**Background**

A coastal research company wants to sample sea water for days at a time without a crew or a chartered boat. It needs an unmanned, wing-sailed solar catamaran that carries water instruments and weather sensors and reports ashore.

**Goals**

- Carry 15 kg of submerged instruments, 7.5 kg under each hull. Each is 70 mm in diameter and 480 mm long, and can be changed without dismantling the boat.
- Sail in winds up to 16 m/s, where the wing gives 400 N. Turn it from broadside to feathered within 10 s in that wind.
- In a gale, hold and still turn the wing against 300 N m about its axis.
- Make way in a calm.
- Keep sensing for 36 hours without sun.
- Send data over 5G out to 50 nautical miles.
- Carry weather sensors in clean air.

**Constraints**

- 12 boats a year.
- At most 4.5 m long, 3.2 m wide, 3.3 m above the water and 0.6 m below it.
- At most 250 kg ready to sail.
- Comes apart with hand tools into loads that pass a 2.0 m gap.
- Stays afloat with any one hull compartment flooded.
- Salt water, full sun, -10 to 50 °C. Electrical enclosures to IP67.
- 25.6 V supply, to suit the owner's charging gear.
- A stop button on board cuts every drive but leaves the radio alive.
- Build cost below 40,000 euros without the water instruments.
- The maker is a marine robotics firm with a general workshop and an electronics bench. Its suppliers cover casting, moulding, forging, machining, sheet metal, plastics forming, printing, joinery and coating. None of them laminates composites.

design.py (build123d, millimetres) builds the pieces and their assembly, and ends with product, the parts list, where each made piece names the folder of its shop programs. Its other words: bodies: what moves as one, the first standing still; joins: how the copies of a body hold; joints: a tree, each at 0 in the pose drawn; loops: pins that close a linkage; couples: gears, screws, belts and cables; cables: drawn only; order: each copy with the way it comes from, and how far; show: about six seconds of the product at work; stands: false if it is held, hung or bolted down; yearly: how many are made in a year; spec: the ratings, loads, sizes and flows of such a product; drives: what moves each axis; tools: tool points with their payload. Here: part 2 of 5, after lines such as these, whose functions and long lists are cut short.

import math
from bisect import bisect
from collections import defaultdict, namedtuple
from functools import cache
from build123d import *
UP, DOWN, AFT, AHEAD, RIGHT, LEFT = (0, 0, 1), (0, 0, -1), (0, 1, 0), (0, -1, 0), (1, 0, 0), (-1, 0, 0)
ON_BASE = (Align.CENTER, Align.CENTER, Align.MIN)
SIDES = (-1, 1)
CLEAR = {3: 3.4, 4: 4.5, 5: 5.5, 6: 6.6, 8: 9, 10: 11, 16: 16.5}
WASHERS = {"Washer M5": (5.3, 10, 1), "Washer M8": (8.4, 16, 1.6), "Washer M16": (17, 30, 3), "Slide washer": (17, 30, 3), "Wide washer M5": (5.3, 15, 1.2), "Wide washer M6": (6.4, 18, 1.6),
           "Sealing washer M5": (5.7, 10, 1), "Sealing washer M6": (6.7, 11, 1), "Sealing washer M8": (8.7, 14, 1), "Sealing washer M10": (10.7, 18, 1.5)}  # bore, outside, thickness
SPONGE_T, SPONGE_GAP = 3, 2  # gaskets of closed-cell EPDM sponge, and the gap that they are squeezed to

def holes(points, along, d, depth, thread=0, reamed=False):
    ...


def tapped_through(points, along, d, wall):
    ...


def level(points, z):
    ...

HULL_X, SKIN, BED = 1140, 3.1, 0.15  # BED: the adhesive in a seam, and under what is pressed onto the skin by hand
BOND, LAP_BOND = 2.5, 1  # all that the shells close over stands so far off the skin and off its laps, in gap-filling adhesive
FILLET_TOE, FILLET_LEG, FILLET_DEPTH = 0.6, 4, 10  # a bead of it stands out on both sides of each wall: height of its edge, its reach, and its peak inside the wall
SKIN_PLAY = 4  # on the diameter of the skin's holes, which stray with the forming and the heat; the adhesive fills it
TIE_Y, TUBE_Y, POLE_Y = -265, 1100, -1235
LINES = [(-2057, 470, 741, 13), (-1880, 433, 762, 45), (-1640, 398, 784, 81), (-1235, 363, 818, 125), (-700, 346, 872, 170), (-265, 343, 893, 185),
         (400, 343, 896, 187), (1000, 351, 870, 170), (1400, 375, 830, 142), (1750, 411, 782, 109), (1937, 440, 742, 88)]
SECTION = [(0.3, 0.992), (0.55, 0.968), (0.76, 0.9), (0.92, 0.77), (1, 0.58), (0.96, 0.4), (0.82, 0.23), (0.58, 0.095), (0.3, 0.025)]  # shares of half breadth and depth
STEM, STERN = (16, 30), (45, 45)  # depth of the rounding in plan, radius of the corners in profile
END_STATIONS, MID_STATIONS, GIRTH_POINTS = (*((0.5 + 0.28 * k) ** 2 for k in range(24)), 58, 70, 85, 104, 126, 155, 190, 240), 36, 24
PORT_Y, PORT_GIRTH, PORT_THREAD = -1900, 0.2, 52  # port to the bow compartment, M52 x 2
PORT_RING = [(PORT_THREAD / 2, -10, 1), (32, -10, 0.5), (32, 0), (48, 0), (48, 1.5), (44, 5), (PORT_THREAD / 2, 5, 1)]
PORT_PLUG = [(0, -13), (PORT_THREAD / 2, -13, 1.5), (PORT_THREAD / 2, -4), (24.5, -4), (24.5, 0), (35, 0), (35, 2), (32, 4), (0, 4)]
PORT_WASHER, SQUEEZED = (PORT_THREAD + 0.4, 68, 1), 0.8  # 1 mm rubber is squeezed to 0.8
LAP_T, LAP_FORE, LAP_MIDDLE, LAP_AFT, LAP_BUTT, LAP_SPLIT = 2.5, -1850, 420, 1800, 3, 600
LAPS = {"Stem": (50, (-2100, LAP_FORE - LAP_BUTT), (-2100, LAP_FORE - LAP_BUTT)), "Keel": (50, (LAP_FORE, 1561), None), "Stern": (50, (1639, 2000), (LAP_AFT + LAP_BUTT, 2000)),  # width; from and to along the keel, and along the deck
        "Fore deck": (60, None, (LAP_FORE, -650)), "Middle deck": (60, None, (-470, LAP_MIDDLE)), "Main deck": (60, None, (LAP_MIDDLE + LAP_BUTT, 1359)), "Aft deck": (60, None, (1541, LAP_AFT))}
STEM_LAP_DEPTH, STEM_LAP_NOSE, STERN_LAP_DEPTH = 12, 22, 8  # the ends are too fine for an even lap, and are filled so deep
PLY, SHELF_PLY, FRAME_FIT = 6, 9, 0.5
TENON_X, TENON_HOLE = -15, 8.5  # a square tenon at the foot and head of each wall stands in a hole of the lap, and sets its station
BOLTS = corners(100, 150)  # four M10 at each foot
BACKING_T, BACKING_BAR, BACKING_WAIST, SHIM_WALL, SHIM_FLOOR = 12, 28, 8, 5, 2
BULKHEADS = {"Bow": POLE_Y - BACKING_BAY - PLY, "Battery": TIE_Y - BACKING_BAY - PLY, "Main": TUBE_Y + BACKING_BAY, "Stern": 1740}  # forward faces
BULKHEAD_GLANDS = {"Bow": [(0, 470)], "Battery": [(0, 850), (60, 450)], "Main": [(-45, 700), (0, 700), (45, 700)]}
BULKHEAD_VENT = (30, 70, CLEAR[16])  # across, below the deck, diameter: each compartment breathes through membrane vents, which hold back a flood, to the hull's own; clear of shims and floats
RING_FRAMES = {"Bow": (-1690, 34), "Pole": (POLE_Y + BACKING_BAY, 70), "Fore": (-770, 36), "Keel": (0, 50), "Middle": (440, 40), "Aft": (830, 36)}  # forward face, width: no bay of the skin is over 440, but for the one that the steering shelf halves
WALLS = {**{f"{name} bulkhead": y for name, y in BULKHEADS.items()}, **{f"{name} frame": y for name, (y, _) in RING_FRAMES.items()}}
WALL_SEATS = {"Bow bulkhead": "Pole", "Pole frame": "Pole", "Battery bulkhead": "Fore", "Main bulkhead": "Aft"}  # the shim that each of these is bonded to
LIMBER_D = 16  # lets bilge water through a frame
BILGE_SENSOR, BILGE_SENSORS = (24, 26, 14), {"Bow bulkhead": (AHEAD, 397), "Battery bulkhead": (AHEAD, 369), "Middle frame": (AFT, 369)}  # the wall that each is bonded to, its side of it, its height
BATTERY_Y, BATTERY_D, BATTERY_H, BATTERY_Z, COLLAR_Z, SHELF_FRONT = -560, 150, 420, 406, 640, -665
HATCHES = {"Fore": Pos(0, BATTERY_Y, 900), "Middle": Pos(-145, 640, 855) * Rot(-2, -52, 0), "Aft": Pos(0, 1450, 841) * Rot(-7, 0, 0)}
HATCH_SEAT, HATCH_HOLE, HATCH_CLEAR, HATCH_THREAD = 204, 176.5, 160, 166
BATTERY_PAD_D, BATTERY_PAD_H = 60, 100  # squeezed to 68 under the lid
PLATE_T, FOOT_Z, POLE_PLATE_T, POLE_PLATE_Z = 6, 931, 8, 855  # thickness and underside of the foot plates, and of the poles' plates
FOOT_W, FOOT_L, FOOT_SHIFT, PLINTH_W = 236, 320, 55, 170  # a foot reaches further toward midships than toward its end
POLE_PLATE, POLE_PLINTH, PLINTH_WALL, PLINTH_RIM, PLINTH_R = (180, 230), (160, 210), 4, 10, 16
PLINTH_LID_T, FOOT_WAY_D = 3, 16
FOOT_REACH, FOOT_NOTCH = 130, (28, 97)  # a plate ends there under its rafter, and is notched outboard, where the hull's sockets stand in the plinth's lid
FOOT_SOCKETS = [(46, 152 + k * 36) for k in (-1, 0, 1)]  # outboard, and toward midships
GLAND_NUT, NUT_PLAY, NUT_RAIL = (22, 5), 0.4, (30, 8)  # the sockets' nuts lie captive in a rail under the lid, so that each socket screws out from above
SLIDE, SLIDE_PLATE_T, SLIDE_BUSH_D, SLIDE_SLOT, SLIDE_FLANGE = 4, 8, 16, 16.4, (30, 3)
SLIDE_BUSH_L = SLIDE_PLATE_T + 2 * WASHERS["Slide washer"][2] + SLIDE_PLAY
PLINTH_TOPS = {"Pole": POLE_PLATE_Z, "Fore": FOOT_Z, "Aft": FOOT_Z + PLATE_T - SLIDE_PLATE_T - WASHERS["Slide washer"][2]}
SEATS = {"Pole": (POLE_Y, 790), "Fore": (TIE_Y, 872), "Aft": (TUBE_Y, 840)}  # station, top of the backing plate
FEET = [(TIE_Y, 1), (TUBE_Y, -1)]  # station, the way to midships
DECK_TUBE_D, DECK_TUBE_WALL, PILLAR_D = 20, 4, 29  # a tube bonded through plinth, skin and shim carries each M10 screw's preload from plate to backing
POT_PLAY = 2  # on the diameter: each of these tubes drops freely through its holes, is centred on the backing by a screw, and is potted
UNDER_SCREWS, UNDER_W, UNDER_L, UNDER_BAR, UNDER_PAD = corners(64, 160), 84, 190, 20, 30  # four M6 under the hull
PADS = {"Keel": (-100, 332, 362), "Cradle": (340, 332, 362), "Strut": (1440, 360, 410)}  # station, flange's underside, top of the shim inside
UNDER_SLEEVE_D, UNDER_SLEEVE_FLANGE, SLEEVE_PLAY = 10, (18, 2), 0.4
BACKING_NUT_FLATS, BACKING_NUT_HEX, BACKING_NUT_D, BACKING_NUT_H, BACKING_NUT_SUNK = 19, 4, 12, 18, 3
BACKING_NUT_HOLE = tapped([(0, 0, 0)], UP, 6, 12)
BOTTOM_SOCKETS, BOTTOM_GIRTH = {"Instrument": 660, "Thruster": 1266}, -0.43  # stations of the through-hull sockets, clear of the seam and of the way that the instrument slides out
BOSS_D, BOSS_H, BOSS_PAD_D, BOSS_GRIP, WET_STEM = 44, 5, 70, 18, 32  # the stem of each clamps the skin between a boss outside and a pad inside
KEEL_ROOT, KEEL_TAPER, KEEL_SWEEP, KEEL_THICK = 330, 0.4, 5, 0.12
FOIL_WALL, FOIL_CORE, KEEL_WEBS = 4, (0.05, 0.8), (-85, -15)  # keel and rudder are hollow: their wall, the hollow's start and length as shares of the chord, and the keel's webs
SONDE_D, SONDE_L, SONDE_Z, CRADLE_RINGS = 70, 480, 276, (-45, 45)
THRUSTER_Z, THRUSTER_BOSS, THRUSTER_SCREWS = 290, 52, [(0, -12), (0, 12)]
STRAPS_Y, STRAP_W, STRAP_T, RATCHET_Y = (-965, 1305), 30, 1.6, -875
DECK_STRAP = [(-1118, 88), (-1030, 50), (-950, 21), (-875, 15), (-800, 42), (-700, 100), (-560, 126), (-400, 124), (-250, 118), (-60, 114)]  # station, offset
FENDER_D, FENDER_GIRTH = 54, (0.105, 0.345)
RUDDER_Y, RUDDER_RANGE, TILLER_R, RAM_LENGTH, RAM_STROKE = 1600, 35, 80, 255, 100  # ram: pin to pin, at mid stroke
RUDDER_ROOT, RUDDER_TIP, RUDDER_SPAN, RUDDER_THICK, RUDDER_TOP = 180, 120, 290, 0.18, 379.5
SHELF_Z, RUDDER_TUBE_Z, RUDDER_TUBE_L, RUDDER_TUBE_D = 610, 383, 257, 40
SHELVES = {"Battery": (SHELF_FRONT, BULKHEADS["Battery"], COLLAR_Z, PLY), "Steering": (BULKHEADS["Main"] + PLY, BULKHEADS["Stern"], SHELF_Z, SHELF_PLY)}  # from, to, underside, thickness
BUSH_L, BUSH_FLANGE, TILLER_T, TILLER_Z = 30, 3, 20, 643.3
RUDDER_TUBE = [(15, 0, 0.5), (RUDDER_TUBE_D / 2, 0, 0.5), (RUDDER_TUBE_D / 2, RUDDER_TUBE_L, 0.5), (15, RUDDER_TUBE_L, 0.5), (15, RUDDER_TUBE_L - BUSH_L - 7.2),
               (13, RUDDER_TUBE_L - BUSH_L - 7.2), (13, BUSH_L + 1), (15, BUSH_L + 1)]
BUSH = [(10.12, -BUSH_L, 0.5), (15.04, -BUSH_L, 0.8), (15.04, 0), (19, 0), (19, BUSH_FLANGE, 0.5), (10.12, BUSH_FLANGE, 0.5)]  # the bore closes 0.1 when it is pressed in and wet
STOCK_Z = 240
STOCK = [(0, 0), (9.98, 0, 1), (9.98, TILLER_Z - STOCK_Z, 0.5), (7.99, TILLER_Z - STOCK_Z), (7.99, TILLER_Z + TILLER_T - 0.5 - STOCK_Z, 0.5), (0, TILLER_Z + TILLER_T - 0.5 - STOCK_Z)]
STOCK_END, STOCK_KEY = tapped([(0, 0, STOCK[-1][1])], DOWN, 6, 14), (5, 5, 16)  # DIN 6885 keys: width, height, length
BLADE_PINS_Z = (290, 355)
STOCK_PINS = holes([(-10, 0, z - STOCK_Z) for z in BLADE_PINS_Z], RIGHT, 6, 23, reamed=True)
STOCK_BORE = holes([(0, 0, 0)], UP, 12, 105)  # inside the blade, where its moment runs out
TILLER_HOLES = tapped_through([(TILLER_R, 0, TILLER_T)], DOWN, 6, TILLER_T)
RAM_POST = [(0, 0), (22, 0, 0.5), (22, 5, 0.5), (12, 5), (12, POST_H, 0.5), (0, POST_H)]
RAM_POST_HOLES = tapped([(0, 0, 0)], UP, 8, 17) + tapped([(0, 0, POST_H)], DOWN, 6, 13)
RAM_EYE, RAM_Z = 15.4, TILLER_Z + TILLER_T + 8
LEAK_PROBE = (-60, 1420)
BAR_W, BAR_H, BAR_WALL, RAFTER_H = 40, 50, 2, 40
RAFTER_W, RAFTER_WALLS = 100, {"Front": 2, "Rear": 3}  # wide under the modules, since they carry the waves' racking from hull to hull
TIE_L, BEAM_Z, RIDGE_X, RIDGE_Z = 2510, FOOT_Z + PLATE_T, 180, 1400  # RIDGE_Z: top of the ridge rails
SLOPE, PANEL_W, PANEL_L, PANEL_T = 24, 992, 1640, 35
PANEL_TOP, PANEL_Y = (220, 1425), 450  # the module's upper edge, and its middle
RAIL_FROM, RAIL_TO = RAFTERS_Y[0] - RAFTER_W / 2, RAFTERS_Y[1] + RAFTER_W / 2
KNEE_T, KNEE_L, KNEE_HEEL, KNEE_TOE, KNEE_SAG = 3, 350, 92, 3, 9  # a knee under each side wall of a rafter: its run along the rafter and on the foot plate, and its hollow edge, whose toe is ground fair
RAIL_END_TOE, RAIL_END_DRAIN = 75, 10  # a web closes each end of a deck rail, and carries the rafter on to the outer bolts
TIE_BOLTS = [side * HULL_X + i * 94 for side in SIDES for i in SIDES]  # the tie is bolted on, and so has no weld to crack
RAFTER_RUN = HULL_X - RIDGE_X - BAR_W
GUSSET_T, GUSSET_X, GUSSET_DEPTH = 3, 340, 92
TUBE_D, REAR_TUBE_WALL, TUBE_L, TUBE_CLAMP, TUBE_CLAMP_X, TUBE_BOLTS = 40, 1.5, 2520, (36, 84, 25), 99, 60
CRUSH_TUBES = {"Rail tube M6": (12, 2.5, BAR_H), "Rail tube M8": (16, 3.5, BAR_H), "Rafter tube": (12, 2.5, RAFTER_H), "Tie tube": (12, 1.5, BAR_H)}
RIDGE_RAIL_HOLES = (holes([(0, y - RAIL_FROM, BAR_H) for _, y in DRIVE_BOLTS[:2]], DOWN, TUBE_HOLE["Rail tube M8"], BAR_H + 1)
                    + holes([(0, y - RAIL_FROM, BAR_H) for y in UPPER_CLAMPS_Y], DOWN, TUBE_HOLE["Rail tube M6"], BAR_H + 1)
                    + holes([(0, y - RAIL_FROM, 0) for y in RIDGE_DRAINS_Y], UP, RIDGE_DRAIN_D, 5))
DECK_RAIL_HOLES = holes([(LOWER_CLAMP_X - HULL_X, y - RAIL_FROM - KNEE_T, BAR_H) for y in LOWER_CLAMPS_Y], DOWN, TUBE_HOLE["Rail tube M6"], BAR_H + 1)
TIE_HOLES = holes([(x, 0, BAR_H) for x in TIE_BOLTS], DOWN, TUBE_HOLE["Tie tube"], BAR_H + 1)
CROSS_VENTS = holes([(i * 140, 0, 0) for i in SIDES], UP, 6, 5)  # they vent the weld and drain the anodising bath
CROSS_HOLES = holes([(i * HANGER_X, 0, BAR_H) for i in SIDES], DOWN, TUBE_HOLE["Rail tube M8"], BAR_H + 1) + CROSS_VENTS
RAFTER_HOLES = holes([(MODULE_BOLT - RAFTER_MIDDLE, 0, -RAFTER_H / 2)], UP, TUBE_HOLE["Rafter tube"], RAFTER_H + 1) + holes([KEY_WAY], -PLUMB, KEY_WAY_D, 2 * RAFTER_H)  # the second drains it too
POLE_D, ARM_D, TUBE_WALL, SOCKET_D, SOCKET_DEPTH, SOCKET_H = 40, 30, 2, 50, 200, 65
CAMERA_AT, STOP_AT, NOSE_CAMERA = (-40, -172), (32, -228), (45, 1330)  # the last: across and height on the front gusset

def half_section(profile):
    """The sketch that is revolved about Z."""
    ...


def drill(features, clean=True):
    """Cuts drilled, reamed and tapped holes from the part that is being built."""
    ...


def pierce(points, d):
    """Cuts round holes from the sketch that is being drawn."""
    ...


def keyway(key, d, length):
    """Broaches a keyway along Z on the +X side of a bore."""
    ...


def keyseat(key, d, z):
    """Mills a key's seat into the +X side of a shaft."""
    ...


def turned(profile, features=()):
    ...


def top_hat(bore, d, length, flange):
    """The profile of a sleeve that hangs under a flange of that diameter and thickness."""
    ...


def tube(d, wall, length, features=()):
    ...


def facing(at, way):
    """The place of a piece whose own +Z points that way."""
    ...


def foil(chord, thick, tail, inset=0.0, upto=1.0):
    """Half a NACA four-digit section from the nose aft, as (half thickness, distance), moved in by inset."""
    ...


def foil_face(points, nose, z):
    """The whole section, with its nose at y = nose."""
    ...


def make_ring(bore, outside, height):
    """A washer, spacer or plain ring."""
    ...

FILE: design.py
@cache
def make_shoulder_screw():
    """ISO 7379, 8 x 16 with an M6 thread"""
    with BuildPart() as p:
        revolve(half_section([(0, -11), (3, -11, 0.6), (3, 0), (3.99, 0), (3.99, 16), (6.5, 16), (6.5, 21.5, 0.5), (0, 21.5)]), Axis.Z)
        with BuildSketch(Plane.XY.offset(21.5)):
            RegularPolygon(2, 6, major_radius=False)
        extrude(amount=-3.3, mode=Mode.SUBTRACT)
    return p.part


# ======== Hull
@cache
def line_slopes():
    rates = [[(v - u) / (b[0] - a[0]) for u, v in zip(a[1:], b[1:])] for a, b in zip(LINES, LINES[1:])]
    return [rates[0], *([2 * p * q / (p + q) if p * q > 0 else 0 for p, q in zip(a, b)] for a, b in zip(rates, rates[1:])), rates[-1]]


def faired(y):
    """Keel, deck and half breadth at a station, on curves through the lines that never overshoot them."""
    k = min(max(bisect([r[0] for r in LINES], y) - 1, 0), len(LINES) - 2)
    h = LINES[k + 1][0] - LINES[k][0]
    t = (y - LINES[k][0]) / h
    return [(1 + 2 * t) * (1 - t) ** 2 * a + t * (1 - t) ** 2 * h * p + t * t * (3 - 2 * t) * b + t * t * (t - 1) * h * q for a, b, p, q in zip(LINES[k][1:], LINES[k + 1][1:], *line_slopes()[k:k + 2])]


@cache
def unit_section():
    points = [(0, 1), *SECTION, (0, 0), *[(-u, v) for u, v in reversed(SECTION)]]
    return Edge.make_spline(points * 3, parameters=[k / len(points) - 1 for k in range(3 * len(points))]).geom_adaptor()


def skin_point(y, girth):
    """A point of the skin's inside. girth: 0 at the crown, 0.25 on the right side, 0.5 at the keel."""
    (keel, deck, half), p = faired(y), unit_section().Value(girth % 1)
    for end, (depth, corner) in ((LINES[0][0], STEM), (LINES[-1][0], STERN)):
        full = lambda reach: math.sqrt(1 - max(1 - abs(y - end) / reach, 0) ** 2)
        keel, deck, half = keel + corner * (1 - full(corner)), deck - corner * (1 - full(corner)), half * full(depth)
    return Vector(half * p.X(), y, keel + (deck - keel) * p.Y())


def skin_normal(y, girth):
    return (skin_point(y, girth + 1e-4) - skin_point(y, girth - 1e-4)).cross(skin_point(y + 1e-2, girth) - skin_point(y - 1e-2, girth)).normalized()


def on_hull(y, girth, out):
    return skin_point(y, girth) + skin_normal(y, girth) * out


def girth_at(y, x=None, z=None, bottom=False):
    """The girth at which the deck or the bottom is x off the centre, or the right side is z high."""
    low, high = (0.74, 0.26) if bottom else (-0.24, 0.24) if z is None else (0, 0.5)
    for _ in range(20):
        p = skin_point(y, (low + high) / 2)
        low, high = ((low + high) / 2, high) if (p.X < x if z is None else p.Z > z) else (low, (low + high) / 2)
    return low


def hull_ring(y, out):
    """The section at a station, so far outside the skin's inside."""
    spots = [(skin_point(y, k / GIRTH_POINTS / 2), skin_normal(y, k / GIRTH_POINTS / 2)) for k in range(GIRTH_POINTS + 1)]
    right = [p + Vector(n.X, 0, n.Z) * (out / (1 - n.Y ** 2)) for p, n in spots]
    half = Edge.make_spline(right, [RIGHT, LEFT], scale=False)
    return Face(Wire([half, half.mirror(Plane.YZ)]))


@cache
def hull_faces(out):
    """The right side of the hull and its two narrow end faces, so far outside the skin's inside; and their rim in the centre plane."""
    bow, stern = LINES[0][0], LINES[-1][0]
    first, last = bow + END_STATIONS[-1], stern - END_STATIONS[-1]
    stations = [*(bow + d for d in END_STATIONS), *(first + (last - first) * k / MID_STATIONS for k in range(1, MID_STATIONS)), *(stern - d for d in reversed(END_STATIONS))]
    net = [[on_hull(y, k / GIRTH_POINTS / 2, out) for k in range(GIRTH_POINTS + 1)] for y in stations]
    for k, way in ((0, -1), (-1, 1)):
        net[k] = [Vector(p.X, stations[k] + way * out, p.Z) for p in net[k]]
    side = Face.make_surface_from_array_of_points(net, tol=0.1, min_deg=3)
    edges = side.edges().sort_by(SortBy.LENGTH)
    stems = [Edge.make_line(e @ 0, e @ 1) for e in edges[:2]]
    return [side, *(Face(Wire(pair)) for pair in zip(edges, stems))], Wire([*edges[2:], *stems])


@cache
def hull_body(out):
    faces, _ = hull_faces(out)
    return Solid(Shell([*faces, *(f.mirror(Plane.YZ) for f in faces)]))


def trim_for_seam():
    """Leaves room for the adhesive between a formed half and its mirror image."""
    add(Pos(BED / 2, 0, 0) * Solid.make_box(10, 5000, 2000, Plane((-10, -2500, -500))), mode=Mode.SUBTRACT, clean=False)


def port_place(side):
    return facing(on_hull(PORT_Y, side * PORT_GIRTH, SKIN - 0.05), skin_normal(PORT_Y, side * PORT_GIRTH))


def socket_place(name):
    """The face of a through-hull's boss, with +Z toward the water."""
    return facing(on_hull(BOTTOM_SOCKETS[name], BOTTOM_GIRTH, SKIN + BOSS_H), skin_normal(BOTTOM_SOCKETS[name], BOTTOM_GIRTH))


def hull_holes(side):
    """The holes of one half shell; those on the centreline are sawn with the two halves clamped together."""
    deck, keel, port = (lambda y: faired(y)[1] + SKIN + 12), (lambda y: faired(y)[0] - SKIN - 4), Plane(port_place(side))
    return [*holes([(x, at + y, deck(at + y)) for at, _ in SEATS.values() for x, y, _ in BOLTS if x * side > 0], DOWN, DECK_TUBE_D + SKIN_PLAY, 36),
            *holes([(x, at + y, keel(at + y)) for at, *_ in PADS.values() for x, y, _ in UNDER_SCREWS if x * side > 0], UP, UNDER_SLEEVE_D + SKIN_PLAY, 24),
            *[h for p in map(Plane, map(socket_place, BOTTOM_SOCKETS)) if p.origin.X * side > 0 for h in holes([p.origin], -p.z_dir, CLEAR[16], BOSS_GRIP)],
            *holes([(0, POLE_Y, deck(POLE_Y))], DOWN, SOCKET_D + SKIN_PLAY, 25),
            *holes([(side * x, at + way * y, deck(at + way * y)) for at, way in FEET for x, y in FOOT_SOCKETS], DOWN, FOOT_WAY_D, 30),
            *[h for p in map(Plane, HATCHES.values()) if p.origin.X * side >= 0 for h in holes([p.origin + p.z_dir], -p.z_dir, HATCH_HOLE, 66)],
            *holes([(0, RUDDER_Y, keel(RUDDER_Y))], UP, RUDDER_TUBE_D + SKIN_PLAY, 20),
            *holes([port.origin + port.z_dir * 2], -port.z_dir, 2 * PORT_RING[1][0] + 0.2, 14)]


@cache
def make_hull_shell(side):
    (outside, outer_rim), (inside, inner_rim) = hull_faces(SKIN), hull_faces(0)
    with BuildPart() as p:
        add(Solid(Shell([*outside, *inside, Face(outer_rim, [inner_rim])])), clean=False)
        trim_for_seam()
        if side < 0:
            mirror(about=Plane.YZ, mode=Mode.REPLACE)
        drill(hull_holes(side), clean=False)
    return p.part


def lap_band(name, play=0):
    """The slab along the centre plane in which a lap lies."""
    width, *spans = LAPS[name]
    with BuildPart() as p:
        with BuildSketch(Plane.YZ):
            for span, up in zip(spans, (Align.MAX, Align.MIN)):
                if span:
                    with Locations((sum(span) / 2, LAP_SPLIT)):
                        Rectangle(span[1] - span[0] + 2 * play, LAP_SPLIT, align=(Align.CENTER, up))
        extrude(amount=width / 2 + play, both=True)
    return p.part


def lap_holes(name):
    """For the walls' tenons, and for the pole's socket."""
    found = holes([(0, POLE_Y, faired(POLE_Y)[1] + 5)] * (name == "Fore deck"), DOWN, SOCKET_D + 1, 15)
    for k, (span, way) in enumerate(zip(LAPS[name][1:], (UP, DOWN))):
        found += holes([(TENON_X, y + PLY / 2, faired(y)[k] - 2 * way[2]) for y in WALLS.values() if span and span[0] < y < span[1]], way, TENON_HOLE, 12)
    return found


@cache
def make_lap(name):
    with BuildPart() as p:
        add(lap_band(name))
        add(hull_body(-BED), mode=Mode.INTERSECT, clean=False)
        add(hull_body(-BED - LAP_T), mode=Mode.SUBTRACT, clean=False)
        drill(lap_holes(name), clean=False)
    return p.part


@cache
def make_stem_lap():
    stations = (LAP_FORE + 1, LINES[0][0] + STEM_LAP_NOSE)
    with BuildPart() as p:
        add(lap_band("Stem"))
        add(hull_body(-BED), mode=Mode.INTERSECT, clean=False)
        with BuildSketch(Plane.YZ) as hollow:
            Polygon(*[(y, faired(y)[1] - STEM_LAP_DEPTH) for y in stations], *[(y, faired(y)[0] + STEM_LAP_DEPTH) for y in reversed(stations)], align=None)
            fillet(hollow.vertices().group_by(Axis.X)[0], STEM_LAP_NOSE)
        extrude(amount=LAPS["Stem"][0], both=True, mode=Mode.SUBTRACT, clean=False)
    return p.part


@cache
def make_stern_lap():
    with BuildPart() as p:
        add(lap_band("Stern"))
        drill(lap_holes("Stern"))
        add(hull_body(-BED), mode=Mode.INTERSECT, clean=False)
        add(hull_body(-BED - LAP_T).split(Plane.XZ.offset(STERN_LAP_DEPTH - LINES[-1][0])), mode=Mode.SUBTRACT, clean=False)
    return p.part


def laps_at(y):
    return [name for name, (_, *spans) in LAPS.items() if any(span and span[0] < y < span[1] for span in spans)]


@cache
def lap_room(name, play):
    """What a lap, and so much adhesive on it, takes of the hull's inside."""
    return lap_band(name, play) - hull_body(-BED - LAP_T - play)


@cache
def bulkhead_outline(y):
    """Drawn flat: x across, y up; it keeps its gap to the hull and the laps just inside its narrower face."""
    station = Plane.XZ.offset(-y - (PLY - FRAME_FIT if y > 0 else FRAME_FIT))
    foot, head = (skin_point(station.origin.Y, girth).Z for girth in (girth_at(y, TENON_X - PLY / 2, bottom=True), girth_at(y, TENON_X - PLY / 2)))
    inside = section(hull_body(-BOND), station, clean=False) - [lap_room(name, LAP_BOND) for name in laps_at(y)]
    with BuildSketch() as s:
        add(station.to_local_coords(inside.face()))
        with Locations((TENON_X, (foot + head) / 2)):
            Rectangle(PLY, head - foot - LAP_T)
    return s.face()


@cache
def make_bulkhead(name):
    across, below, vent = BULKHEAD_VENT
    with BuildPart() as p:
        extrude(bulkhead_outline(BULKHEADS[name]), PLY, dir=UP, clean=False)
        drill(holes([(x, z, PLY) for x, z in BULKHEAD_GLANDS.get(name, ())], DOWN, CLEAR[16], PLY + 1), clean=False)
        drill(holes([(across, faired(BULKHEADS[name])[1] - below, PLY)], DOWN, vent, PLY + 1), clean=False)
    return p.part


@cache
def make_ring_frame(name):
    y, width = RING_FRAMES[name]
    keel, deck, half = faired(y)
    with BuildPart() as p:
        extrude(bulkhead_outline(y), PLY, dir=UP, clean=False)
        with BuildSketch():
            with Locations((0, (keel + deck) / 2)):
                Ellipse(half - width, (deck - keel) / 2 - width)
            with Locations((0, keel + LAP_T)):
                Circle(LIMBER_D / 2)
        extrude(amount=PLY, mode=Mode.SUBTRACT, clean=False)
    return p.part


def shelf_outline(start, end, z, thickness):
    """The plan of a shelf between two stations, out to its bond on the skin."""
    def half(y):
        girths = [girth_at(y, z=h) for h in (z, z + thickness)]
        return min(skin_point(y, g).X - BOND / skin_normal(y, g).X for g in girths)
    edge = Edge.make_spline([(half(y), y) for y in (start + (end - start) * k / 6 for k in range(7))])
    other = edge.mirror(Plane.YZ)
    return Face(Wire([edge, Edge.make_line(edge @ 1, other @ 1), other, Edge.make_line(other @ 0, edge @ 0)]))


@cache
def make_battery_collar():
    with BuildPart() as p:
        with BuildSketch():
            add(shelf_outline(*SHELVES["Battery"]))
            pierce([(0, BATTERY_Y)], BATTERY_D + 1)
            with Locations((0, BATTERY_Y)), GridLocations(252, 0, 2, 1):
                SlotOverall(160, 50, rotation=90, mode=Mode.SUBTRACT)
            with Locations((0, BATTERY_Y + 140)), GridLocations(168, 0, 2, 1):
                RectangleRounded(144, 84, 20, mode=Mode.SUBTRACT)
        extrude(amount=PLY, dir=UP)
    return p.part


@cache
def make_steering_shelf():
    with BuildPart() as p:
        with BuildSketch():
            add(shelf_outline(*SHELVES["Steering"]))
            with Locations((-45, 1288)):
                RectangleRounded(150, 144, 20, mode=Mode.SUBTRACT)
            with Locations((0, 1500)):
                RectangleRounded(170, 80, 20, mode=Mode.SUBTRACT)
            with Locations((0, 1685)):
                RectangleRounded(160, 64, 20, mode=Mode.SUBTRACT)
            pierce([(0, RUDDER_Y)], RUDDER_TUBE_D + 0.2)
            pierce([(TILLER_R, RUDDER_Y - RAM_LENGTH)], CLEAR[8])
            pierce([LEAK_PROBE], 12.2)
        extrude(amount=SHELF_PLY, dir=UP)
    return p.part


def float_outline(length, tip, root, bottom, top):
    return [(-root, 0), (root, 0), (tip, length), (-tip, length)]


@cache
def make_float(*sizes):
    with BuildPart() as p:
        with BuildSketch():
            Polygon(*float_outline(*sizes), align=None)
        extrude(amount=sizes[4] - sizes[3])
    return p.part


def backing_outline(points, bar, pad=0, hole=0):
    """A frame through four bolts, with a round pad at each."""
    (x, y, _) = points[-1]
    with BuildSketch() as s:
        RectangleRounded(2 * x + bar, 2 * y + bar, bar / 2 - 1)
        RectangleRounded(2 * x - bar, 2 * y - bar, 6, mode=Mode.SUBTRACT)
        if pad:
            with Locations(*[b[:2] for b in points]):
                Circle(pad / 2)
        pierce(points if hole else (), hole)
    return s.sketch


DECK_BACKING_HOLES = tapped_through(level(BOLTS, BACKING_T), DOWN, 10, BACKING_T)


@cache
def make_deck_backing():
    with BuildPart() as p:
        extrude(backing_outline(BOLTS, BACKING_WAIST, BACKING_BAR), BACKING_T)
        drill(DECK_BACKING_HOLES)
    return p.part


@cache
def make_backing_nut():
    """Blind, so that no thread leads into the hull."""
    with BuildPart() as p:
        with BuildSketch():
            RegularPolygon(BACKING_NUT_FLATS / 2, 6, major_radius=False)
        extrude(amount=BACKING_NUT_HEX)
        Cylinder(BACKING_NUT_D / 2, BACKING_NUT_H, align=ON_BASE)
        drill(BACKING_NUT_HOLE)
    return p.part


def under_sleeve_profile(name):
    _, flange, shim = PADS[name]
    return top_hat(CLEAR[6], UNDER_SLEEVE_D, shim - BACKING_NUT_SUNK - flange, UNDER_SLEEVE_FLANGE)


@cache
def make_under_sleeve(name):
    return turned(under_sleeve_profile(name))


SLIDE_BUSH = top_hat(10.5, SLIDE_BUSH_D, SLIDE_BUSH_L, SLIDE_FLANGE)


@cache
def make_slide_bush():
    return turned(SLIDE_BUSH)


def bed_on_hull(place):
    """Trims the part that is being built, which stands at that place on the hull, to the skin's outside."""
    add(place.inverse() * hull_body(SKIN + BED), mode=Mode.SUBTRACT, clean=False)


def inside_hull(blank, place, off_skin=BOND, off_laps=LAP_BOND):
    """A blank that stands at that place in the hull, trimmed to the skin and its laps."""
    with BuildPart() as p:
        add(blank)
        add(place.inverse() * hull_body(-off_skin), mode=Mode.INTERSECT, clean=False)
        for name in laps_at(place.position.Y):
            add(place.inverse() * lap_room(name, off_laps), mode=Mode.SUBTRACT, clean=False)
    return p.part


def shim_slots(points, bar, pad):
    """They lighten the bars of a shim, and leave two walls to each."""
    (x, y, _) = points[-1]
    with BuildSketch() as s:
        with GridLocations(2 * x, 0, 2, 1):
            SlotOverall(2 * y - pad, bar - 2 * SHIM_WALL, rotation=90)
        with GridLocations(0, 2 * y, 1, 2):
            SlotOverall(2 * x - pad, bar - 2 * SHIM_WALL)
    return s.sketch


def deck_shim_blank(name):
    with BuildPart() as p:
        extrude(backing_outline(BOLTS, BACKING_BAR, hole=DECK_TUBE_D + POT_PLAY), 50)
        extrude(Pos(0, 0, SHIM_FLOOR) * shim_slots(BOLTS, BACKING_BAR, BACKING_BAR), 50, mode=Mode.SUBTRACT)
    return p.part, Pos(0, *SEATS[name])


def under_shim_blank(name):
    with BuildPart() as p:
        extrude(backing_outline(UNDER_SCREWS, UNDER_BAR, UNDER_PAD, UNDER_SLEEVE_D + SLEEVE_PLAY), -50)
        extrude(Pos(0, 0, -SHIM_FLOOR) * shim_slots(UNDER_SCREWS, UNDER_BAR, UNDER_PAD), -50, mode=Mode.SUBTRACT)
        with BuildSketch(), Locations(*[b[:2] for b in UNDER_SCREWS]):
            RegularPolygon((BACKING_NUT_FLATS + NUT_PLAY) / 2, 6, major_radius=False, rotation=30)
        extrude(amount=-BACKING_NUT_SUNK, mode=Mode.SUBTRACT)
    return p.part, Pos(0, PADS[name][0], PADS[name][2])


def battery_seat_blank():
    r = BATTERY_D / 2
    return turned([(r - 12, 0), (r - 12, -4), (r - 3, -13), (r - 3, -70), (r + 1, -70), (r + 1, -7), (r + 4, -4), (r + 4, 14), (r + 0.5, 14, 2), (r + 0.5, 0)]), Pos(0, BATTERY_Y, BATTERY_Z)


def rudder_collar_blank():
    return turned([(RUDDER_TUBE_D / 2 + 0.1, 0), (38, 0), (38, 28), (26, 42), (RUDDER_TUBE_D / 2 + 0.1, 42)]), Pos(0, RUDDER_Y, RUDDER_TUBE_Z)


@cache
def make_deck_shim(name):
    return inside_hull(*deck_shim_blank(name))


@cache
def make_under_shim(name):
    return inside_hull(*under_shim_blank(name))


@cache
def make_shim_beds():
    """The adhesive between the skin and the printed pieces inside it."""
    beds = []
    for blank, place in (*map(deck_shim_blank, SEATS), *map(under_shim_blank, PADS), battery_seat_blank(), rudder_collar_blank()):
        with BuildPart() as p:
            add(inside_hull(blank, place, BED, BED), clean=False)
            add(inside_hull(Pos(-100, -100, -75) * Solid.make_box(200, 200, 150), place), mode=Mode.SUBTRACT, clean=False)
        beds += (place * p.part).solids()
    return Part(beds)


def wall_fillet(name):
    y = WALLS[name]
    ends = y - FILLET_LEG, y + PLY + FILLET_LEG
    with BuildPart() as p:
        loft([hull_ring(at, -BED) for at in ends], ruled=True, clean=False)
        loft([hull_ring(ends[0], -FILLET_TOE), hull_ring(y + PLY / 2, -FILLET_DEPTH), hull_ring(ends[1], -FILLET_TOE)], ruled=True, mode=Mode.SUBTRACT, clean=False)
        for lap in laps_at(y):
            add(lap_room(lap, BED), mode=Mode.SUBTRACT, clean=False)
        extrude(upright(y + PLY) * bulkhead_outline(y), PLY, dir=AHEAD, mode=Mode.SUBTRACT, clean=False)
        if "frame" in name:
            drill(holes([(0, ends[0] - 1, faired(y)[0] + LAP_T)], AFT, LIMBER_D, 4 * PLY), clean=False)
        for start, end, z, thickness in SHELVES.values():
            if start < ends[1] and ends[0] < end:
                extrude(Pos(0, 0, z) * shelf_outline(start, end, z, thickness), thickness, dir=UP, mode=Mode.SUBTRACT, clean=False)
        if name in WALL_SEATS:
            extrude(Pos(0, *SEATS[WALL_SEATS[name]]) * backing_outline(BOLTS, BACKING_BAR + 4 * BED), 50, mode=Mode.SUBTRACT, clean=False)
    return p.part


def shelf_beads(start, end, z, thickness):
    with BuildPart() as p:
        with Locations((0, (start + end) / 2, z)):
            Box(400, end - start - 3 * FILLET_LEG, thickness, align=ON_BASE)
        extrude(Pos(0, 0, z) * shelf_outline(start, end, z, thickness), thickness, dir=UP, mode=Mode.SUBTRACT)
        add(hull_body(-BED), mode=Mode.INTERSECT, clean=False)
    return p.part


@cache
def make_wall_fillets():
    """The adhesive round the walls and along the shelves: tooled in the open on the left shell, and laid as a full bead for the right one to close on."""
    return Part([solid for bond in (*map(wall_fillet, WALLS), *(shelf_beads(*shelf) for shelf in SHELVES.values())) for solid in bond.solids()])


def plinth_plan(name):
    """Width and length, how far its middle lies aft of its bolts' middle, and the height of its pillars."""
    return (POLE_PLINTH, 0, PLINTH_TOPS[name]) if name == "Pole" else ((PLINTH_W, FOOT_L - 10), dict(FEET)[SEATS[name][0]] * FOOT_SHIFT, PLINTH_TOPS[name] - PLINTH_LID_T)


def plinth_band(size, wide):
    with BuildSketch() as s:
        RectangleRounded(*size, PLINTH_R)
        RectangleRounded(size[0] - 2 * wide, size[1] - 2 * wide, PLINTH_R - wide, mode=Mode.SUBTRACT)
    return s.sketch


@cache
def make_pole_gasket():
    with BuildPart() as p:
        extrude(plinth_band(POLE_PLINTH, PLINTH_RIM), SPONGE_T)
    return p.part


@cache
def make_plinth_lid():
    """It closes the hull under a foot, and carries the sockets that the bridge's cables plug into."""
    with BuildPart() as p:
        with BuildSketch():
            with Locations((0, FOOT_SHIFT)):
                RectangleRounded(*plinth_plan("Fore")[0], PLINTH_R)
            pierce(BOLTS, DECK_TUBE_D + POT_PLAY)
            pierce(FOOT_SOCKETS, CLEAR[16])
        extrude(amount=PLINTH_LID_T)
    return p.part


def deck_tube_length(name):
    """At the feet a bonded seal lies on top of it."""
    return PLINTH_TOPS[name] - (0 if name == "Pole" else WASHERS["Sealing washer M10"][2]) - SEATS[name][1]


@cache
def make_deck_tube(name):
    return tube(DECK_TUBE_D, DECK_TUBE_WALL, deck_tube_length(name))


@cache
def make_tube_potting():
    with BuildPart() as p:
        for name, (y, z) in SEATS.items():
            with BuildSketch(Plane((0, y, z))):
                with Locations(*[b[:2] for b in BOLTS]):
                    Circle((DECK_TUBE_D + POT_PLAY) / 2)
                pierce(BOLTS, DECK_TUBE_D)
            extrude(amount=deck_tube_length(name))
    return p.part

@cache
def make_plinth(name):
    """A walled seat between the deck and a plate, which is bolted down on the tubes in its pillars. Its rim takes a gasket or a bonded lid."""
    y, ((width, length), shift, z) = SEATS[name][0], plinth_plan(name)
    rim = Pos(0, shift, -SPONGE_GAP if name == "Pole" else 0) * plinth_band((width, length), PLINTH_RIM)
    with BuildPart() as p:
        with BuildSketch():
            add(Pos(0, shift) * plinth_band((width, length), PLINTH_WALL))
            with Locations(*[b[:2] for b in BOLTS]):
                Circle(PILLAR_D / 2)
            with Locations(*[(math.copysign((width / 2 + abs(x)) / 2 - 1, x), y) for x, y, _ in BOLTS]):
                Rectangle(width / 2 - BOLTS[-1][0] - 2, PLINTH_WALL)
            with Locations(*[(x, 0) for x, *_ in BOLTS[::2]]):
                Rectangle(PLINTH_WALL, 2 * BOLTS[-1][1])
            pierce(BOLTS, DECK_TUBE_D + POT_PLAY)
        extrude(amount=-150)
        extrude(rim, -PLINTH_WALL)
        extrude(rim, SPONGE_GAP, mode=Mode.SUBTRACT)
        if name != "Pole":  # a nut rail on each side, so that it serves either hull
            way, start, end = dict(FEET)[y], BOLTS[-1][1] + PILLAR_D / 2 - 3, FOOT_SHIFT + length / 2 - 1
            nuts = [(i * x, way * along) for i in SIDES for x, along in FOOT_SOCKETS]
            with BuildSketch():
                with Locations(*[(i * FOOT_SOCKETS[0][0], way * (start + end) / 2) for i in SIDES]):
                    Rectangle(NUT_RAIL[0], end - start)
                pierce(nuts, CLEAR[16] + 1)
            extrude(amount=-NUT_RAIL[1])
            with BuildSketch(), Locations(*nuts):
                RegularPolygon((GLAND_NUT[0] + NUT_PLAY) / 2, 6, major_radius=False, rotation=30)
            extrude(amount=-GLAND_NUT[1] - NUT_PLAY / 2, mode=Mode.SUBTRACT)
        bed_on_hull(Pos(0, y, z))
    return p.part


@cache
def make_hatch_seat(name):
    """Hollow: each of its two walls is bonded to the skin all round."""
    inner, outer = HATCH_HOLE / 2 + PLINTH_WALL, HATCH_SEAT / 2 - PLINTH_WALL
    with BuildPart() as p:
        revolve(half_section([(HATCH_HOLE / 2, 0), (HATCH_HOLE / 2, -80), (HATCH_SEAT / 2 + 4, -80), (HATCH_SEAT / 2, -2), (HATCH_SEAT / 2 - 2, 0)]), Axis.Z)
        revolve(half_section([(inner, -PLINTH_WALL), (inner, -80), (outer + 4, -80), (outer, -PLINTH_WALL)]), Axis.Z, mode=Mode.SUBTRACT)
        bed_on_hull(HATCHES[name])
    return p.part


@cache
def make_battery_seat():
    return inside_hull(*battery_seat_blank())


@cache
def make_gland_boss(name):
    """The flat seat of a through-hull socket."""
    with BuildPart() as p:
        revolve(half_section([(CLEAR[16] / 2, -BOSS_GRIP), (BOSS_D / 2, -BOSS_GRIP), (BOSS_D / 2, 0, 3), (CLEAR[16] / 2, 0)]), Axis.Z)
        bed_on_hull(socket_place(name))
    return p.part


@cache
def make_gland_pad(name):
    """It spreads the pull of the socket's nut, and a knock on its plug, over the skin's inside."""
    return inside_hull(turned([(CLEAR[16] / 2, -BOSS_GRIP), (BOSS_PAD_D / 2, -BOSS_GRIP, 2), (BOSS_PAD_D / 2, 0), (CLEAR[16] / 2, 0)]), socket_place(name), BED)


@cache
def make_rudder_collar():
    """It seals the rudder tube to the hull's bottom."""
    return inside_hull(*rudder_collar_blank())


@cache
def make_hatch_frame():
    return turned([(HATCH_CLEAR / 2, -22), (HATCH_HOLE / 2 - 0.1, -22, 1), (HATCH_HOLE / 2 - 0.1, 0), (98, 0), (98, 4, 2), (HATCH_THREAD / 2 + 4, 4), (HATCH_THREAD / 2 + 4, -2.4), (HATCH_THREAD / 2, -2.4), (HATCH_THREAD / 2, -17), (HATCH_CLEAR / 2, -17)])


@cache
def make_hatch_lid():
    with BuildPart() as p:
        revolve(half_section([(0, -6), (78, -6), (78, -15), (HATCH_THREAD / 2, -15, 1), (HATCH_THREAD / 2, 0), (HATCH_THREAD / 2 + 3.8, 0), (HATCH_THREAD / 2 + 3.8, 4, 1), (0, 4)]), Axis.Z)
        with BuildSketch(Plane.XY.offset(4)):
            with Locations((-32, 0), (32, 0)):
                SlotOverall(70, 36, rotation=90)
        extrude(amount=-7, mode=Mode.SUBTRACT)
    return p.part


@cache
def make_hatch_seal():
    with BuildPart() as p:
        Torus(HATCH_THREAD / 2 + 1.5, 1.5)
    return p.part


@cache
def make_battery():
    with BuildPart() as p:
        revolve(half_section([(0, 0), (BATTERY_D / 2, 0, 3), (BATTERY_D / 2, BATTERY_H - 24), (BATTERY_D / 2 - 1, BATTERY_H - 23), (BATTERY_D / 2, BATTERY_H - 22), (BATTERY_D / 2, BATTERY_H, 3), (0, BATTERY_H)]), Axis.Z)
        with Locations((0, 50, BATTERY_H)):
            Box(24, 28, 34, align=ON_BASE)  # the keyed plug
        with Locations((0, -42, BATTERY_H)):
            Box(96, 12, 40, align=ON_BASE)  # the handle that lifts it out through the hatch
            Box(80, 12, 30, align=ON_BASE, mode=Mode.SUBTRACT)
    return p.part


@cache
def make_battery_pad():
    with BuildPart() as p:
        Cylinder(BATTERY_PAD_D / 2, BATTERY_PAD_H, align=ON_BASE)
    return p.part


@cache
def make_port_ring():
    return turned(PORT_RING)


def make_port_washer():
    return make_ring(*PORT_WASHER)


@cache
def make_port_plug():
    with BuildPart() as p:
        revolve(half_section(PORT_PLUG), Axis.Z)
        drill(PORT_PLUG_HOLES)
    return p.part


PORT_PLUG_HOLES = holes([(i * 16, 0, 4) for i in SIDES], DOWN, 5, 5)  # for a pin spanner


def under_flange(length):
    with BuildSketch() as s:
        RectangleRounded(UNDER_W, length, 18)
        pierce(UNDER_SCREWS, UNDER_SLEEVE_D + SLEEVE_PLAY)
    return s.sketch


def core_face(chord, thick, nose, z):
    """The hollow in a foil's section."""
    start, length = (share * chord for share in FOIL_CORE)
    return foil_face(foil(length, (thick * chord - 2 * FOIL_WALL) / length, 0.8), nose + start, z)


@cache
def make_keel():
    y, span, _ = PADS["Keel"]
    tip, rake = KEEL_ROOT * KEEL_TAPER, span * math.tan(math.radians(KEEL_SWEEP))
    quarter, chord = -KEEL_ROOT / 4, lambda z: KEEL_ROOT + (KEEL_ROOT - tip) * z / span
    with BuildPart() as core:
        loft([core_face(chord(z), KEEL_THICK, quarter - rake * z / span - chord(z) / 4, z) for z in (31, 5 * FOIL_WALL - span)], ruled=True)
        with Locations(*[(0, at, 0) for at in KEEL_WEBS]):
            Box(UNDER_W, FOIL_WALL, 2 * span, mode=Mode.SUBTRACT)
    with BuildPart() as p:
        loft([foil_face(foil(KEEL_ROOT, KEEL_THICK, 0.8), quarter - KEEL_ROOT / 4, 0), foil_face(foil(tip, KEEL_THICK, 0.8), quarter + rake - tip / 4, -span)], ruled=True)
        extrude(under_flange(KEEL_ROOT + 8), 30)
        add(core.part, mode=Mode.SUBTRACT)
        bed_on_hull(Pos(0, y, span))
    return p.part


CRADLE_BOLTS = [(9, y, SONDE_Z - PADS["Cradle"][1] - SONDE_D / 2 - 14) for y in CRADLE_RINGS]


@cache
def make_cradle():
    y, z, _ = PADS["Cradle"]
    with BuildPart() as p:
        extrude(under_flange(UNDER_L), 30)
        for at in CRADLE_RINGS:
            with BuildSketch(Plane.XZ.offset(-at)):
                with Locations((0, SONDE_Z - z)):
                    Circle(SONDE_D / 2 + 6)
                    Rectangle(44, z - SONDE_Z, align=(Align.CENTER, Align.MIN))
                    Rectangle(2 * CRADLE_BOLTS[0][0], SONDE_D / 2 + 21, align=(Align.CENTER, Align.MAX))
                    Circle(SONDE_D / 2, mode=Mode.SUBTRACT)
                    Rectangle(3, SONDE_D, align=(Align.CENTER, Align.MAX), mode=Mode.SUBTRACT)
            extrude(amount=12, both=True)
        drill(holes(CRADLE_BOLTS, LEFT, CLEAR[5], 20))
        bed_on_hull(Pos(0, y, z))
    return p.part


@cache
def make_instrument(guard):
    """A submersible instrument along Z, with a slotted guard of that length over its sensors."""
    with BuildPart() as p:
        revolve(half_section([(0, 0), (SONDE_D / 2, 0, 10), (SONDE_D / 2, SONDE_L - 20, 4), (9, SONDE_L - 20), (9, SONDE_L), (0, SONDE_L)]), Axis.Z)
        with Locations((0, 0, 20 + guard / 2)), PolarLocations(0, 2):
            Box(SONDE_D + 2, 16, guard, mode=Mode.SUBTRACT)
        with Locations((0, 0, 20 + guard / 2)):
            Box(16, SONDE_D + 2, guard, mode=Mode.SUBTRACT)
    return p.part


@cache
def make_strut():
    y, z, _ = PADS["Strut"]
    drop = z - THRUSTER_Z - THRUSTER_BOSS
    with BuildPart() as p:
        extrude(under_flange(UNDER_L), 50)
        with BuildSketch():
            Ellipse(11, 40)
        extrude(amount=-drop)
        with BuildSketch(Plane.XY.offset(2 * FOIL_WALL)), GridLocations(0, 116, 1, 2):
            RectangleRounded(40, 56, 6)
        extrude(amount=50, mode=Mode.SUBTRACT)
        drill(holes(level(THRUSTER_SCREWS, -drop), UP, CLEAR[4], 80))
        with Locations(*level(THRUSTER_SCREWS, 10 - drop)):
            Cylinder(4, 70, align=ON_BASE, mode=Mode.SUBTRACT)
        bed_on_hull(Pos(0, y, z))
    return p.part


@cache
def make_thruster():
    """Along Z, with its boss toward +Y."""
    with BuildPart() as p:
        with BuildSketch(Plane.XZ):
            with BuildLine():
                Spline((41, 25), (39, 0), (41, -20), (45, -25), (48.5, -18), (47, 5), (43, 25))
                Line((43, 25), (41, 25))
            make_face()
        revolve(axis=Axis.Z)
        revolve(half_section([(0, -58), (8, -55), (16, -44), (20, -28), (20, -6), (4, -6), (4, 30), (0, 30)]), Axis.Z)
        with Locations((0, 0, -14)), PolarLocations(30, 4, 90):
            Box(26, 3, 14)
        with Locations((0, THRUSTER_BOSS, 0)):
            Box(18, 11, 40, align=(Align.CENTER, Align.MAX, Align.CENTER))
        add([Solid.make_cylinder(2, 8, Plane((0, THRUSTER_BOSS, z), z_dir=AHEAD)) for _, z in THRUSTER_SCREWS], mode=Mode.SUBTRACT)
    return p.part


@cache
def make_propeller():
    with BuildPart() as p:
        revolve(half_section([(4.05, -5.8), (20, -5.8), (20, 20), (15, 40), (6, 53), (0, 55), (0, 30.2), (4.05, 30.2)]), Axis.Z)
        for k in range(3):
            loft([Rot(0, 0, 120 * k) * Plane.YZ.location * Pos(0, 7, r) * Rot(0, 0, pitch) * foil_face(foil(chord, 0.1, 0.2), -chord / 2, 0) for r, chord, pitch in ((15, 20, -42), (28, 28, -56), (35.5, 20, -63))])
    return p.part


@cache
def make_girth_strap(y):
    with BuildPart() as p:
        for out, mode in ((STRAP_T, Mode.ADD), (0, Mode.SUBTRACT)):
            loft([hull_ring(y + i * STRAP_W / 2, SKIN + BED + out) for i in SIDES], ruled=True, mode=mode, clean=False)
    return p.part


@cache
def make_deck_strap(side):
    path, lift = Edge.make_spline(DECK_STRAP), SKIN + 2 * BED + STRAP_T
    sections = []
    for k in range(25):
        (y, x, _), (dy, dx, _) = path @ (k / 24), path % (k / 24)
        girth = girth_at(y, x)
        normal = skin_normal(y, girth)
        across = Vector(dx, dy, -(dx * normal.X + dy * normal.Y) / normal.Z).cross(normal).normalized()
        sections.append(Plane(on_hull(y, girth, lift + STRAP_T / 2), x_dir=across, z_dir=across.cross(normal)) * Face(Wire.make_rect(STRAP_W - 5, STRAP_T)))
    with BuildPart() as p:
        loft(sections, clean=False)
        if side < 0:
            mirror(about=Plane.YZ, mode=Mode.REPLACE)
    return p.part


@cache
def make_ratchet():
    """A lashing ratchet with its handle raised."""
    with BuildPart() as p:
        with BuildSketch(Plane.YZ):
            Polygon((-70, 0), (35, 0), (35, 30), (15, 44), (-15, 44), (-70, 18), align=None)
        extrude(amount=31, both=True)
        with Locations((0, 0, 3)):
            Box(56, 160, 60, align=ON_BASE, mode=Mode.SUBTRACT)
        with Locations((0, 0, 26)):
            Cylinder(12, 76, rotation=(0, 90, 0))
        with BuildSketch(Plane((0, 0, 26), x_dir=RIGHT, z_dir=(0, -math.cos(math.radians(24)), math.sin(math.radians(24))))):
            Polygon((-38, -8), (38, -8), (38, 72), (52, 104), (52, 142), (-52, 142), (-52, 104), (-38, 72), align=None)
            Polygon((-33, -9), (33, -9), (33, 44), (-33, 44), align=None, mode=Mode.SUBTRACT)
            Polygon((-28, 56), (28, 56), (28, 72), (-28, 72), align=None, mode=Mode.SUBTRACT)
            Polygon((-33, 82), (33, 82), (44, 106), (44, 131), (-44, 131), (-44, 106), align=None, mode=Mode.SUBTRACT)
        extrude(amount=5, both=True)
    return p.part


@cache
def make_fender():
    y, (start, end), count = STRAPS_Y[1], FENDER_GIRTH, 12
    spots = [on_hull(y, start + (end - start) * k / count, SKIN + 2 * BED + STRAP_T + FENDER_D / 2) for k in range(count + 1)]
    path = Edge.make_spline(spots)
    with BuildPart() as p:
        sweep(Plane(path @ 0, z_dir=path % 0) * Face(Wire.make_circle(FENDER_D / 2)), path)
        fillet([e for f in p.faces().filter_by(GeomType.PLANE) for e in f.edges()], FENDER_D / 3)
    return p.part


# ======== Steering
@cache
def make_rudder_blade():
    chord, socket = (lambda z: RUDDER_ROOT + (RUDDER_ROOT - RUDDER_TIP) * z / RUDDER_SPAN), RUDDER_TOP - STOCK_Z + 0.2
    with BuildPart() as core:
        loft([core_face(chord(z), RUDDER_THICK, -chord(z) / 4, z) for z in (-2 * FOIL_WALL, 2 * FOIL_WALL - RUDDER_SPAN)], ruled=True)
        Box(RUDDER_ROOT, 30, 2 * (socket + FOIL_WALL), mode=Mode.SUBTRACT)
    with BuildPart() as p:
        loft([foil_face(foil(chord(z), RUDDER_THICK, 0.8), -chord(z) / 4, z) for z in (0, -RUDDER_SPAN)], ruled=True)
        add(core.part, mode=Mode.SUBTRACT)
        Cylinder(10.1, 2 * socket, mode=Mode.SUBTRACT)
        Cylinder(7, 2 * (socket + 2 * FOIL_WALL), mode=Mode.SUBTRACT)  # the powder leaves here, and the bonded stock shuts it
        drill(holes([(-20, 0, z - RUDDER_TOP) for z in BLADE_PINS_Z], RIGHT, 6.4, 40))
    return p.part


@cache
def make_rudder_tube():
    return turned(RUDDER_TUBE)


@cache
def make_rudder_bush():
    return turned(BUSH)


@cache
def make_ram_post():
    return turned(RAM_POST, RAM_POST_HOLES)


@cache
def make_rudder_stock():
    with BuildPart() as p:
        revolve(half_section(STOCK), Axis.Z)
        keyseat(STOCK_KEY, 16, TILLER_Z + TILLER_T / 2 - STOCK_Z)
        drill(STOCK_END + STOCK_BORE)
        drill(STOCK_PINS)
    return p.part


def tiller_outline():
    hub, eye = 20, 11
    lean = math.asin((hub - eye) / TILLER_R)
    touch = lambda x, r, j: (x + r * math.sin(lean), j * r * math.cos(lean))
    with BuildSketch() as s:
        with BuildLine():
            ThreePointArc(touch(0, hub, 1), (-hub, 0), touch(0, hub, -1))
            Line(touch(0, hub, -1), touch(TILLER_R, eye, -1))
            ThreePointArc(touch(TILLER_R, eye, -1), (TILLER_R + eye, 0), touch(TILLER_R, eye, 1))
            Line(touch(TILLER_R, eye, 1), touch(0, hub, 1))
        make_face()
    return s.sketch


@cache
def make_tiller():
    with BuildPart() as p:
        extrude(tiller_outline(), TILLER_T)
        Cylinder(8, TILLER_T, align=ON_BASE, mode=Mode.SUBTRACT)
        keyway(STOCK_KEY, 16, TILLER_T)
        drill(TILLER_HOLES)
    return p.part


@cache
def make_ram_body():
    """A linear actuator along +Y from its rear eye."""
    length = RAM_LENGTH - RAM_STROKE / 2 - 16
    with BuildPart() as p:
        with BuildSketch():
            Circle(10)
            Rectangle(20, 18, align=(Align.CENTER, Align.MIN))
            Circle(4.05, mode=Mode.SUBTRACT)
        extrude(amount=RAM_EYE / 2, both=True)
        with BuildSketch(Plane.XZ.offset(-16)):
            with Locations((0, 18)):
                SlotOverall(76, 40, rotation=90)
        extrude(amount=-42)
        with BuildSketch(Plane.XZ.offset(-58)):
            Circle(15)
            Circle(7.55, mode=Mode.SUBTRACT)
        extrude(amount=58 - length)
        with BuildSketch(Plane.XZ.offset(-58)):
            with Locations((0, 36)):
                Circle(18)
        extrude(amount=-70)
    return p.part


@cache
def make_ram_rod():
    """Along -Y from its eye."""
    with BuildPart() as p:
        Cylinder(10, RAM_EYE)
        with BuildSketch(Plane.XZ):
            Circle(7.5)
        extrude(amount=RAM_LENGTH - RAM_STROKE / 2 - 58)
        Cylinder(4.05, RAM_EYE, mode=Mode.SUBTRACT)
    return p.part


@cache
def make_leak_probe():
    """A stem that reaches from the shelf to the bilge, with its electrodes."""
    return turned([(0, -205), (5, -205, 1), (5, -175), (6, -175), (6, 0), (11, 0), (11, 14, 2), (0, 14)])


@cache
def make_bilge_sensor():
    """Along +Z from the face that it is bonded to, with its electrodes toward -Y."""
    width, height, depth = BILGE_SENSOR
    with BuildPart() as p:
        Box(*BILGE_SENSOR, align=ON_BASE)
        with Locations(*[(i * width / 4, -height / 2, depth / 2) for i in SIDES]):
            Cylinder(1.5, 10, rotation=(90, 0, 0))
    return p.part


# ======== Bridge
def box_section(plane, height, width=BAR_W, wall=BAR_WALL):
    with BuildSketch(plane) as s:
        RectangleRounded(width, height, 2)
        Rectangle(width - 2 * wall, height - 2 * wall, mode=Mode.SUBTRACT)
    return s.sketch


def cross_bar(length, features=()):
    """A box section along X, standing on z = 0."""
    with BuildPart() as p:
        extrude(box_section(Plane.YZ.shift_origin((0, 0, BAR_H / 2)), BAR_H), length / 2, both=True)
        drill(features)
    return p.part


def rail(length, features):
    """A box section from y = 0 aft, standing on z = 0."""
    with BuildPart() as p:
        extrude(box_section(Plane.XZ.shift_origin((0, 0, BAR_H / 2)), BAR_H), -length)
        drill(features)
    return p.part


@cache
def make_tie():
    return cross_bar(TIE_L, TIE_HOLES)


@cache
def make_cross_piece():
    return cross_bar(2 * RIDGE_X - BAR_W, CROSS_VENTS)


@cache
def make_hanger():
    return cross_bar(2 * RIDGE_X - BAR_W, CROSS_HOLES)


@cache
def make_deck_rail():
    return rail(RAIL_TO - RAIL_FROM - 2 * KNEE_T, DECK_RAIL_HOLES)


@cache
def make_ridge_rail():
    return rail(RAIL_TO - RAIL_FROM, RIDGE_RAIL_HOLES)


@cache
def make_rear_tube():
    return tube(TUBE_D, REAR_TUBE_WALL, TUBE_L)


@cache
def make_crush_tube(name):
    return tube(*CRUSH_TUBES[name])


@cache
def make_end_cap():
    """A ribbed insert for the rear tube."""
    bore = TUBE_D / 2 - REAR_TUBE_WALL
    return turned([(bore - 2, -14), (bore + 0.02, -14, 1), (bore + 0.02, 0), (TUBE_D / 2, 0), (TUBE_D / 2, 4, 1.5), (0, 4), (0, 1), (bore - 2, 1)])


@cache
def make_tie_cap():
    """A ribbed insert for the tie."""
    width, height = BAR_W - 2 * BAR_WALL, BAR_H - 2 * BAR_WALL
    with BuildPart() as p:
        with BuildSketch():
            RectangleRounded(BAR_W, BAR_H, 2)
        extrude(amount=4)
        with BuildSketch():
            Rectangle(width + 0.04, height + 0.04)
            Rectangle(width - 4, height - 4, mode=Mode.SUBTRACT)
        extrude(amount=-14)
    return p.part


@cache
def make_cable_tie(width, length):
    """Drawn tight, with the far side of its bar at y = 0."""
    with BuildPart() as p:
        with BuildSketch():
            with Locations((0, -length / 2)):
                RectangleRounded(width + 2.6, length + 2.6, 3.3)
                RectangleRounded(width, length, 2, mode=Mode.SUBTRACT)
        extrude(amount=2.4, both=True)
        with Locations((0, -length, 0)):
            Box(8, 6, 8, align=(Align.CENTER, Align.MAX, Align.CENTER))
    return p.part


@cache
def make_rafter(name):
    """Along X, with both ends cut plumb."""
    half = RAFTER_RUN / 2 / math.cos(math.radians(SLOPE))
    with BuildPart() as p:
        extrude(box_section(Plane.YZ, RAFTER_H, RAFTER_W, RAFTER_WALLS[name]), half + RAFTER_H, both=True)
        for way, keep in ((1, Keep.BOTTOM), (-1, Keep.TOP)):
            split(bisect_by=Plane((way * half, 0, 0), z_dir=(math.cos(math.radians(SLOPE)), 0, math.sin(math.radians(SLOPE)))), keep=keep)
        drill(RAFTER_HOLES)
    return p.part


ROOF = Pos(PANEL_TOP[0], 0, PANEL_TOP[1]) * Rot(0, SLOPE, 0)  # x down the right slope from the module's upper edge, z out of its face


def on_roof(down, out):
    """(x, z) of a point so far down the right slope and so far out of the module's face."""
    p = (ROOF * Pos(down, 0, out)).position
    return p.X, p.Z


def roof_z(x, depth):
    """The height at x of the plane that lies so deep under the module's face."""
    return PANEL_TOP[1] - (abs(x) - PANEL_TOP[0]) * math.tan(math.radians(SLOPE)) - depth / math.cos(math.radians(SLOPE))


@cache
def make_gusset():
    """Drawn flat, from the top of the ridge down."""
    edge = RIDGE_X + BAR_W / 2
    half = [(edge - 6, -6), (GUSSET_X, roof_z(GUSSET_X, PANEL_T + 6) - RIDGE_Z), (GUSSET_X, -GUSSET_DEPTH)]
    with BuildPart() as p:
        with BuildSketch() as s:
            Polygon(*reversed(half), *[(-x, y) for x, y in half], align=None)
            fillet(s.vertices(), 8)
            with Locations(*[(i * 118, -68) for i in SIDES]):
                SlotOverall(104, 22, mode=Mode.SUBTRACT)
            pierce([(NOSE_CAMERA[0], NOSE_CAMERA[1] - RIDGE_Z)], CLEAR[16])
        extrude(amount=GUSSET_T)
    return p.part


@cache
def make_knee():
    """Drawn flat, about the corner between the deck rail and the foot plate."""
    under = lambda run: roof_z(HULL_X - BAR_W / 2 - run, PANEL_T + RAFTER_H) - BEAM_Z
    heel, toe = (-KNEE_HEEL, 0), (-KNEE_L, under(KNEE_L) - KNEE_TOE)
    with BuildPart() as p:
        with BuildSketch():
            with BuildLine():
                Polyline(heel, (0, 0), (0, under(0)), (-KNEE_L, under(KNEE_L)), toe)
                SagittaArc(toe, heel, KNEE_SAG)
            make_face()
        extrude(amount=KNEE_T)
    return p.part


@cache
def make_rail_end():
    """Drawn flat, about the middle of the deck rail's underside."""
    with BuildPart() as p:
        with BuildSketch():
            Polygon((-BAR_W / 2, 0), (RAIL_END_TOE, 0), (RAIL_END_TOE, KNEE_TOE), (BAR_W / 2, BAR_H), (-BAR_W / 2, BAR_H), align=None)
            pierce([(0, KNEE_T + RAIL_END_DRAIN / 2)], RAIL_END_DRAIN)
        extrude(amount=KNEE_T)
    return p.part


def foot_outline():
    """x outboard, y toward midships."""
    with BuildSketch() as s:
        with Locations((0, FOOT_REACH)):
            RectangleRounded(FOOT_W, FOOT_REACH + FOOT_L / 2 - FOOT_SHIFT, 8, align=(Align.CENTER, Align.MAX))
        with Locations(FOOT_NOTCH):
            RectangleRounded(FOOT_W, FOOT_L, 6, align=Align.MIN, mode=Mode.SUBTRACT)
    return s.sketch


@cache
def make_foot_plate():
    with BuildPart() as p:
        with BuildSketch():
            add(foot_outline())
            pierce(BOLTS, CLEAR[10])
            pierce([(x - HULL_X, 0) for x in TIE_BOLTS[2:]], CLEAR[8])
        extrude(amount=PLATE_T)
    return p.part


@cache
def make_sliding_plate():
    with BuildPart() as p:
        with BuildSketch():
            add(foot_outline())
            Polygon((-FOOT_W, 10), (-FOOT_W, -FOOT_L), (-72, -FOOT_L), (-72, -60), (-FOOT_W / 2, 10), align=None, mode=Mode.SUBTRACT)
            with Locations((0, -45)):
                RectangleRounded(52, 76, 14, mode=Mode.SUBTRACT)
            with Locations(*[b[:2] for b in BOLTS]):
                SlotCenterToCenter(2 * SLIDE, SLIDE_SLOT, rotation=90, mode=Mode.SUBTRACT)
            pierce([(TUBE_CLAMP_X, j * TUBE_BOLTS / 2) for j in SIDES], CLEAR[8])
        extrude(amount=SLIDE_PLATE_T)
    return p.part


TUBE_CLAMP_HOLES = holes([(0, j * TUBE_BOLTS / 2, 2 * TUBE_CLAMP[2]) for j in SIDES], DOWN, CLEAR[8], 2 * TUBE_CLAMP[2] + 1)


def tube_clamp_outline():
    """Seen along the tube, about its axis."""
    with BuildSketch() as s:
        Rectangle(TUBE_CLAMP[1], 2 * TUBE_CLAMP[2])
        fillet(s.vertices().group_by(Axis.Y)[-1], 4)
    return s.sketch
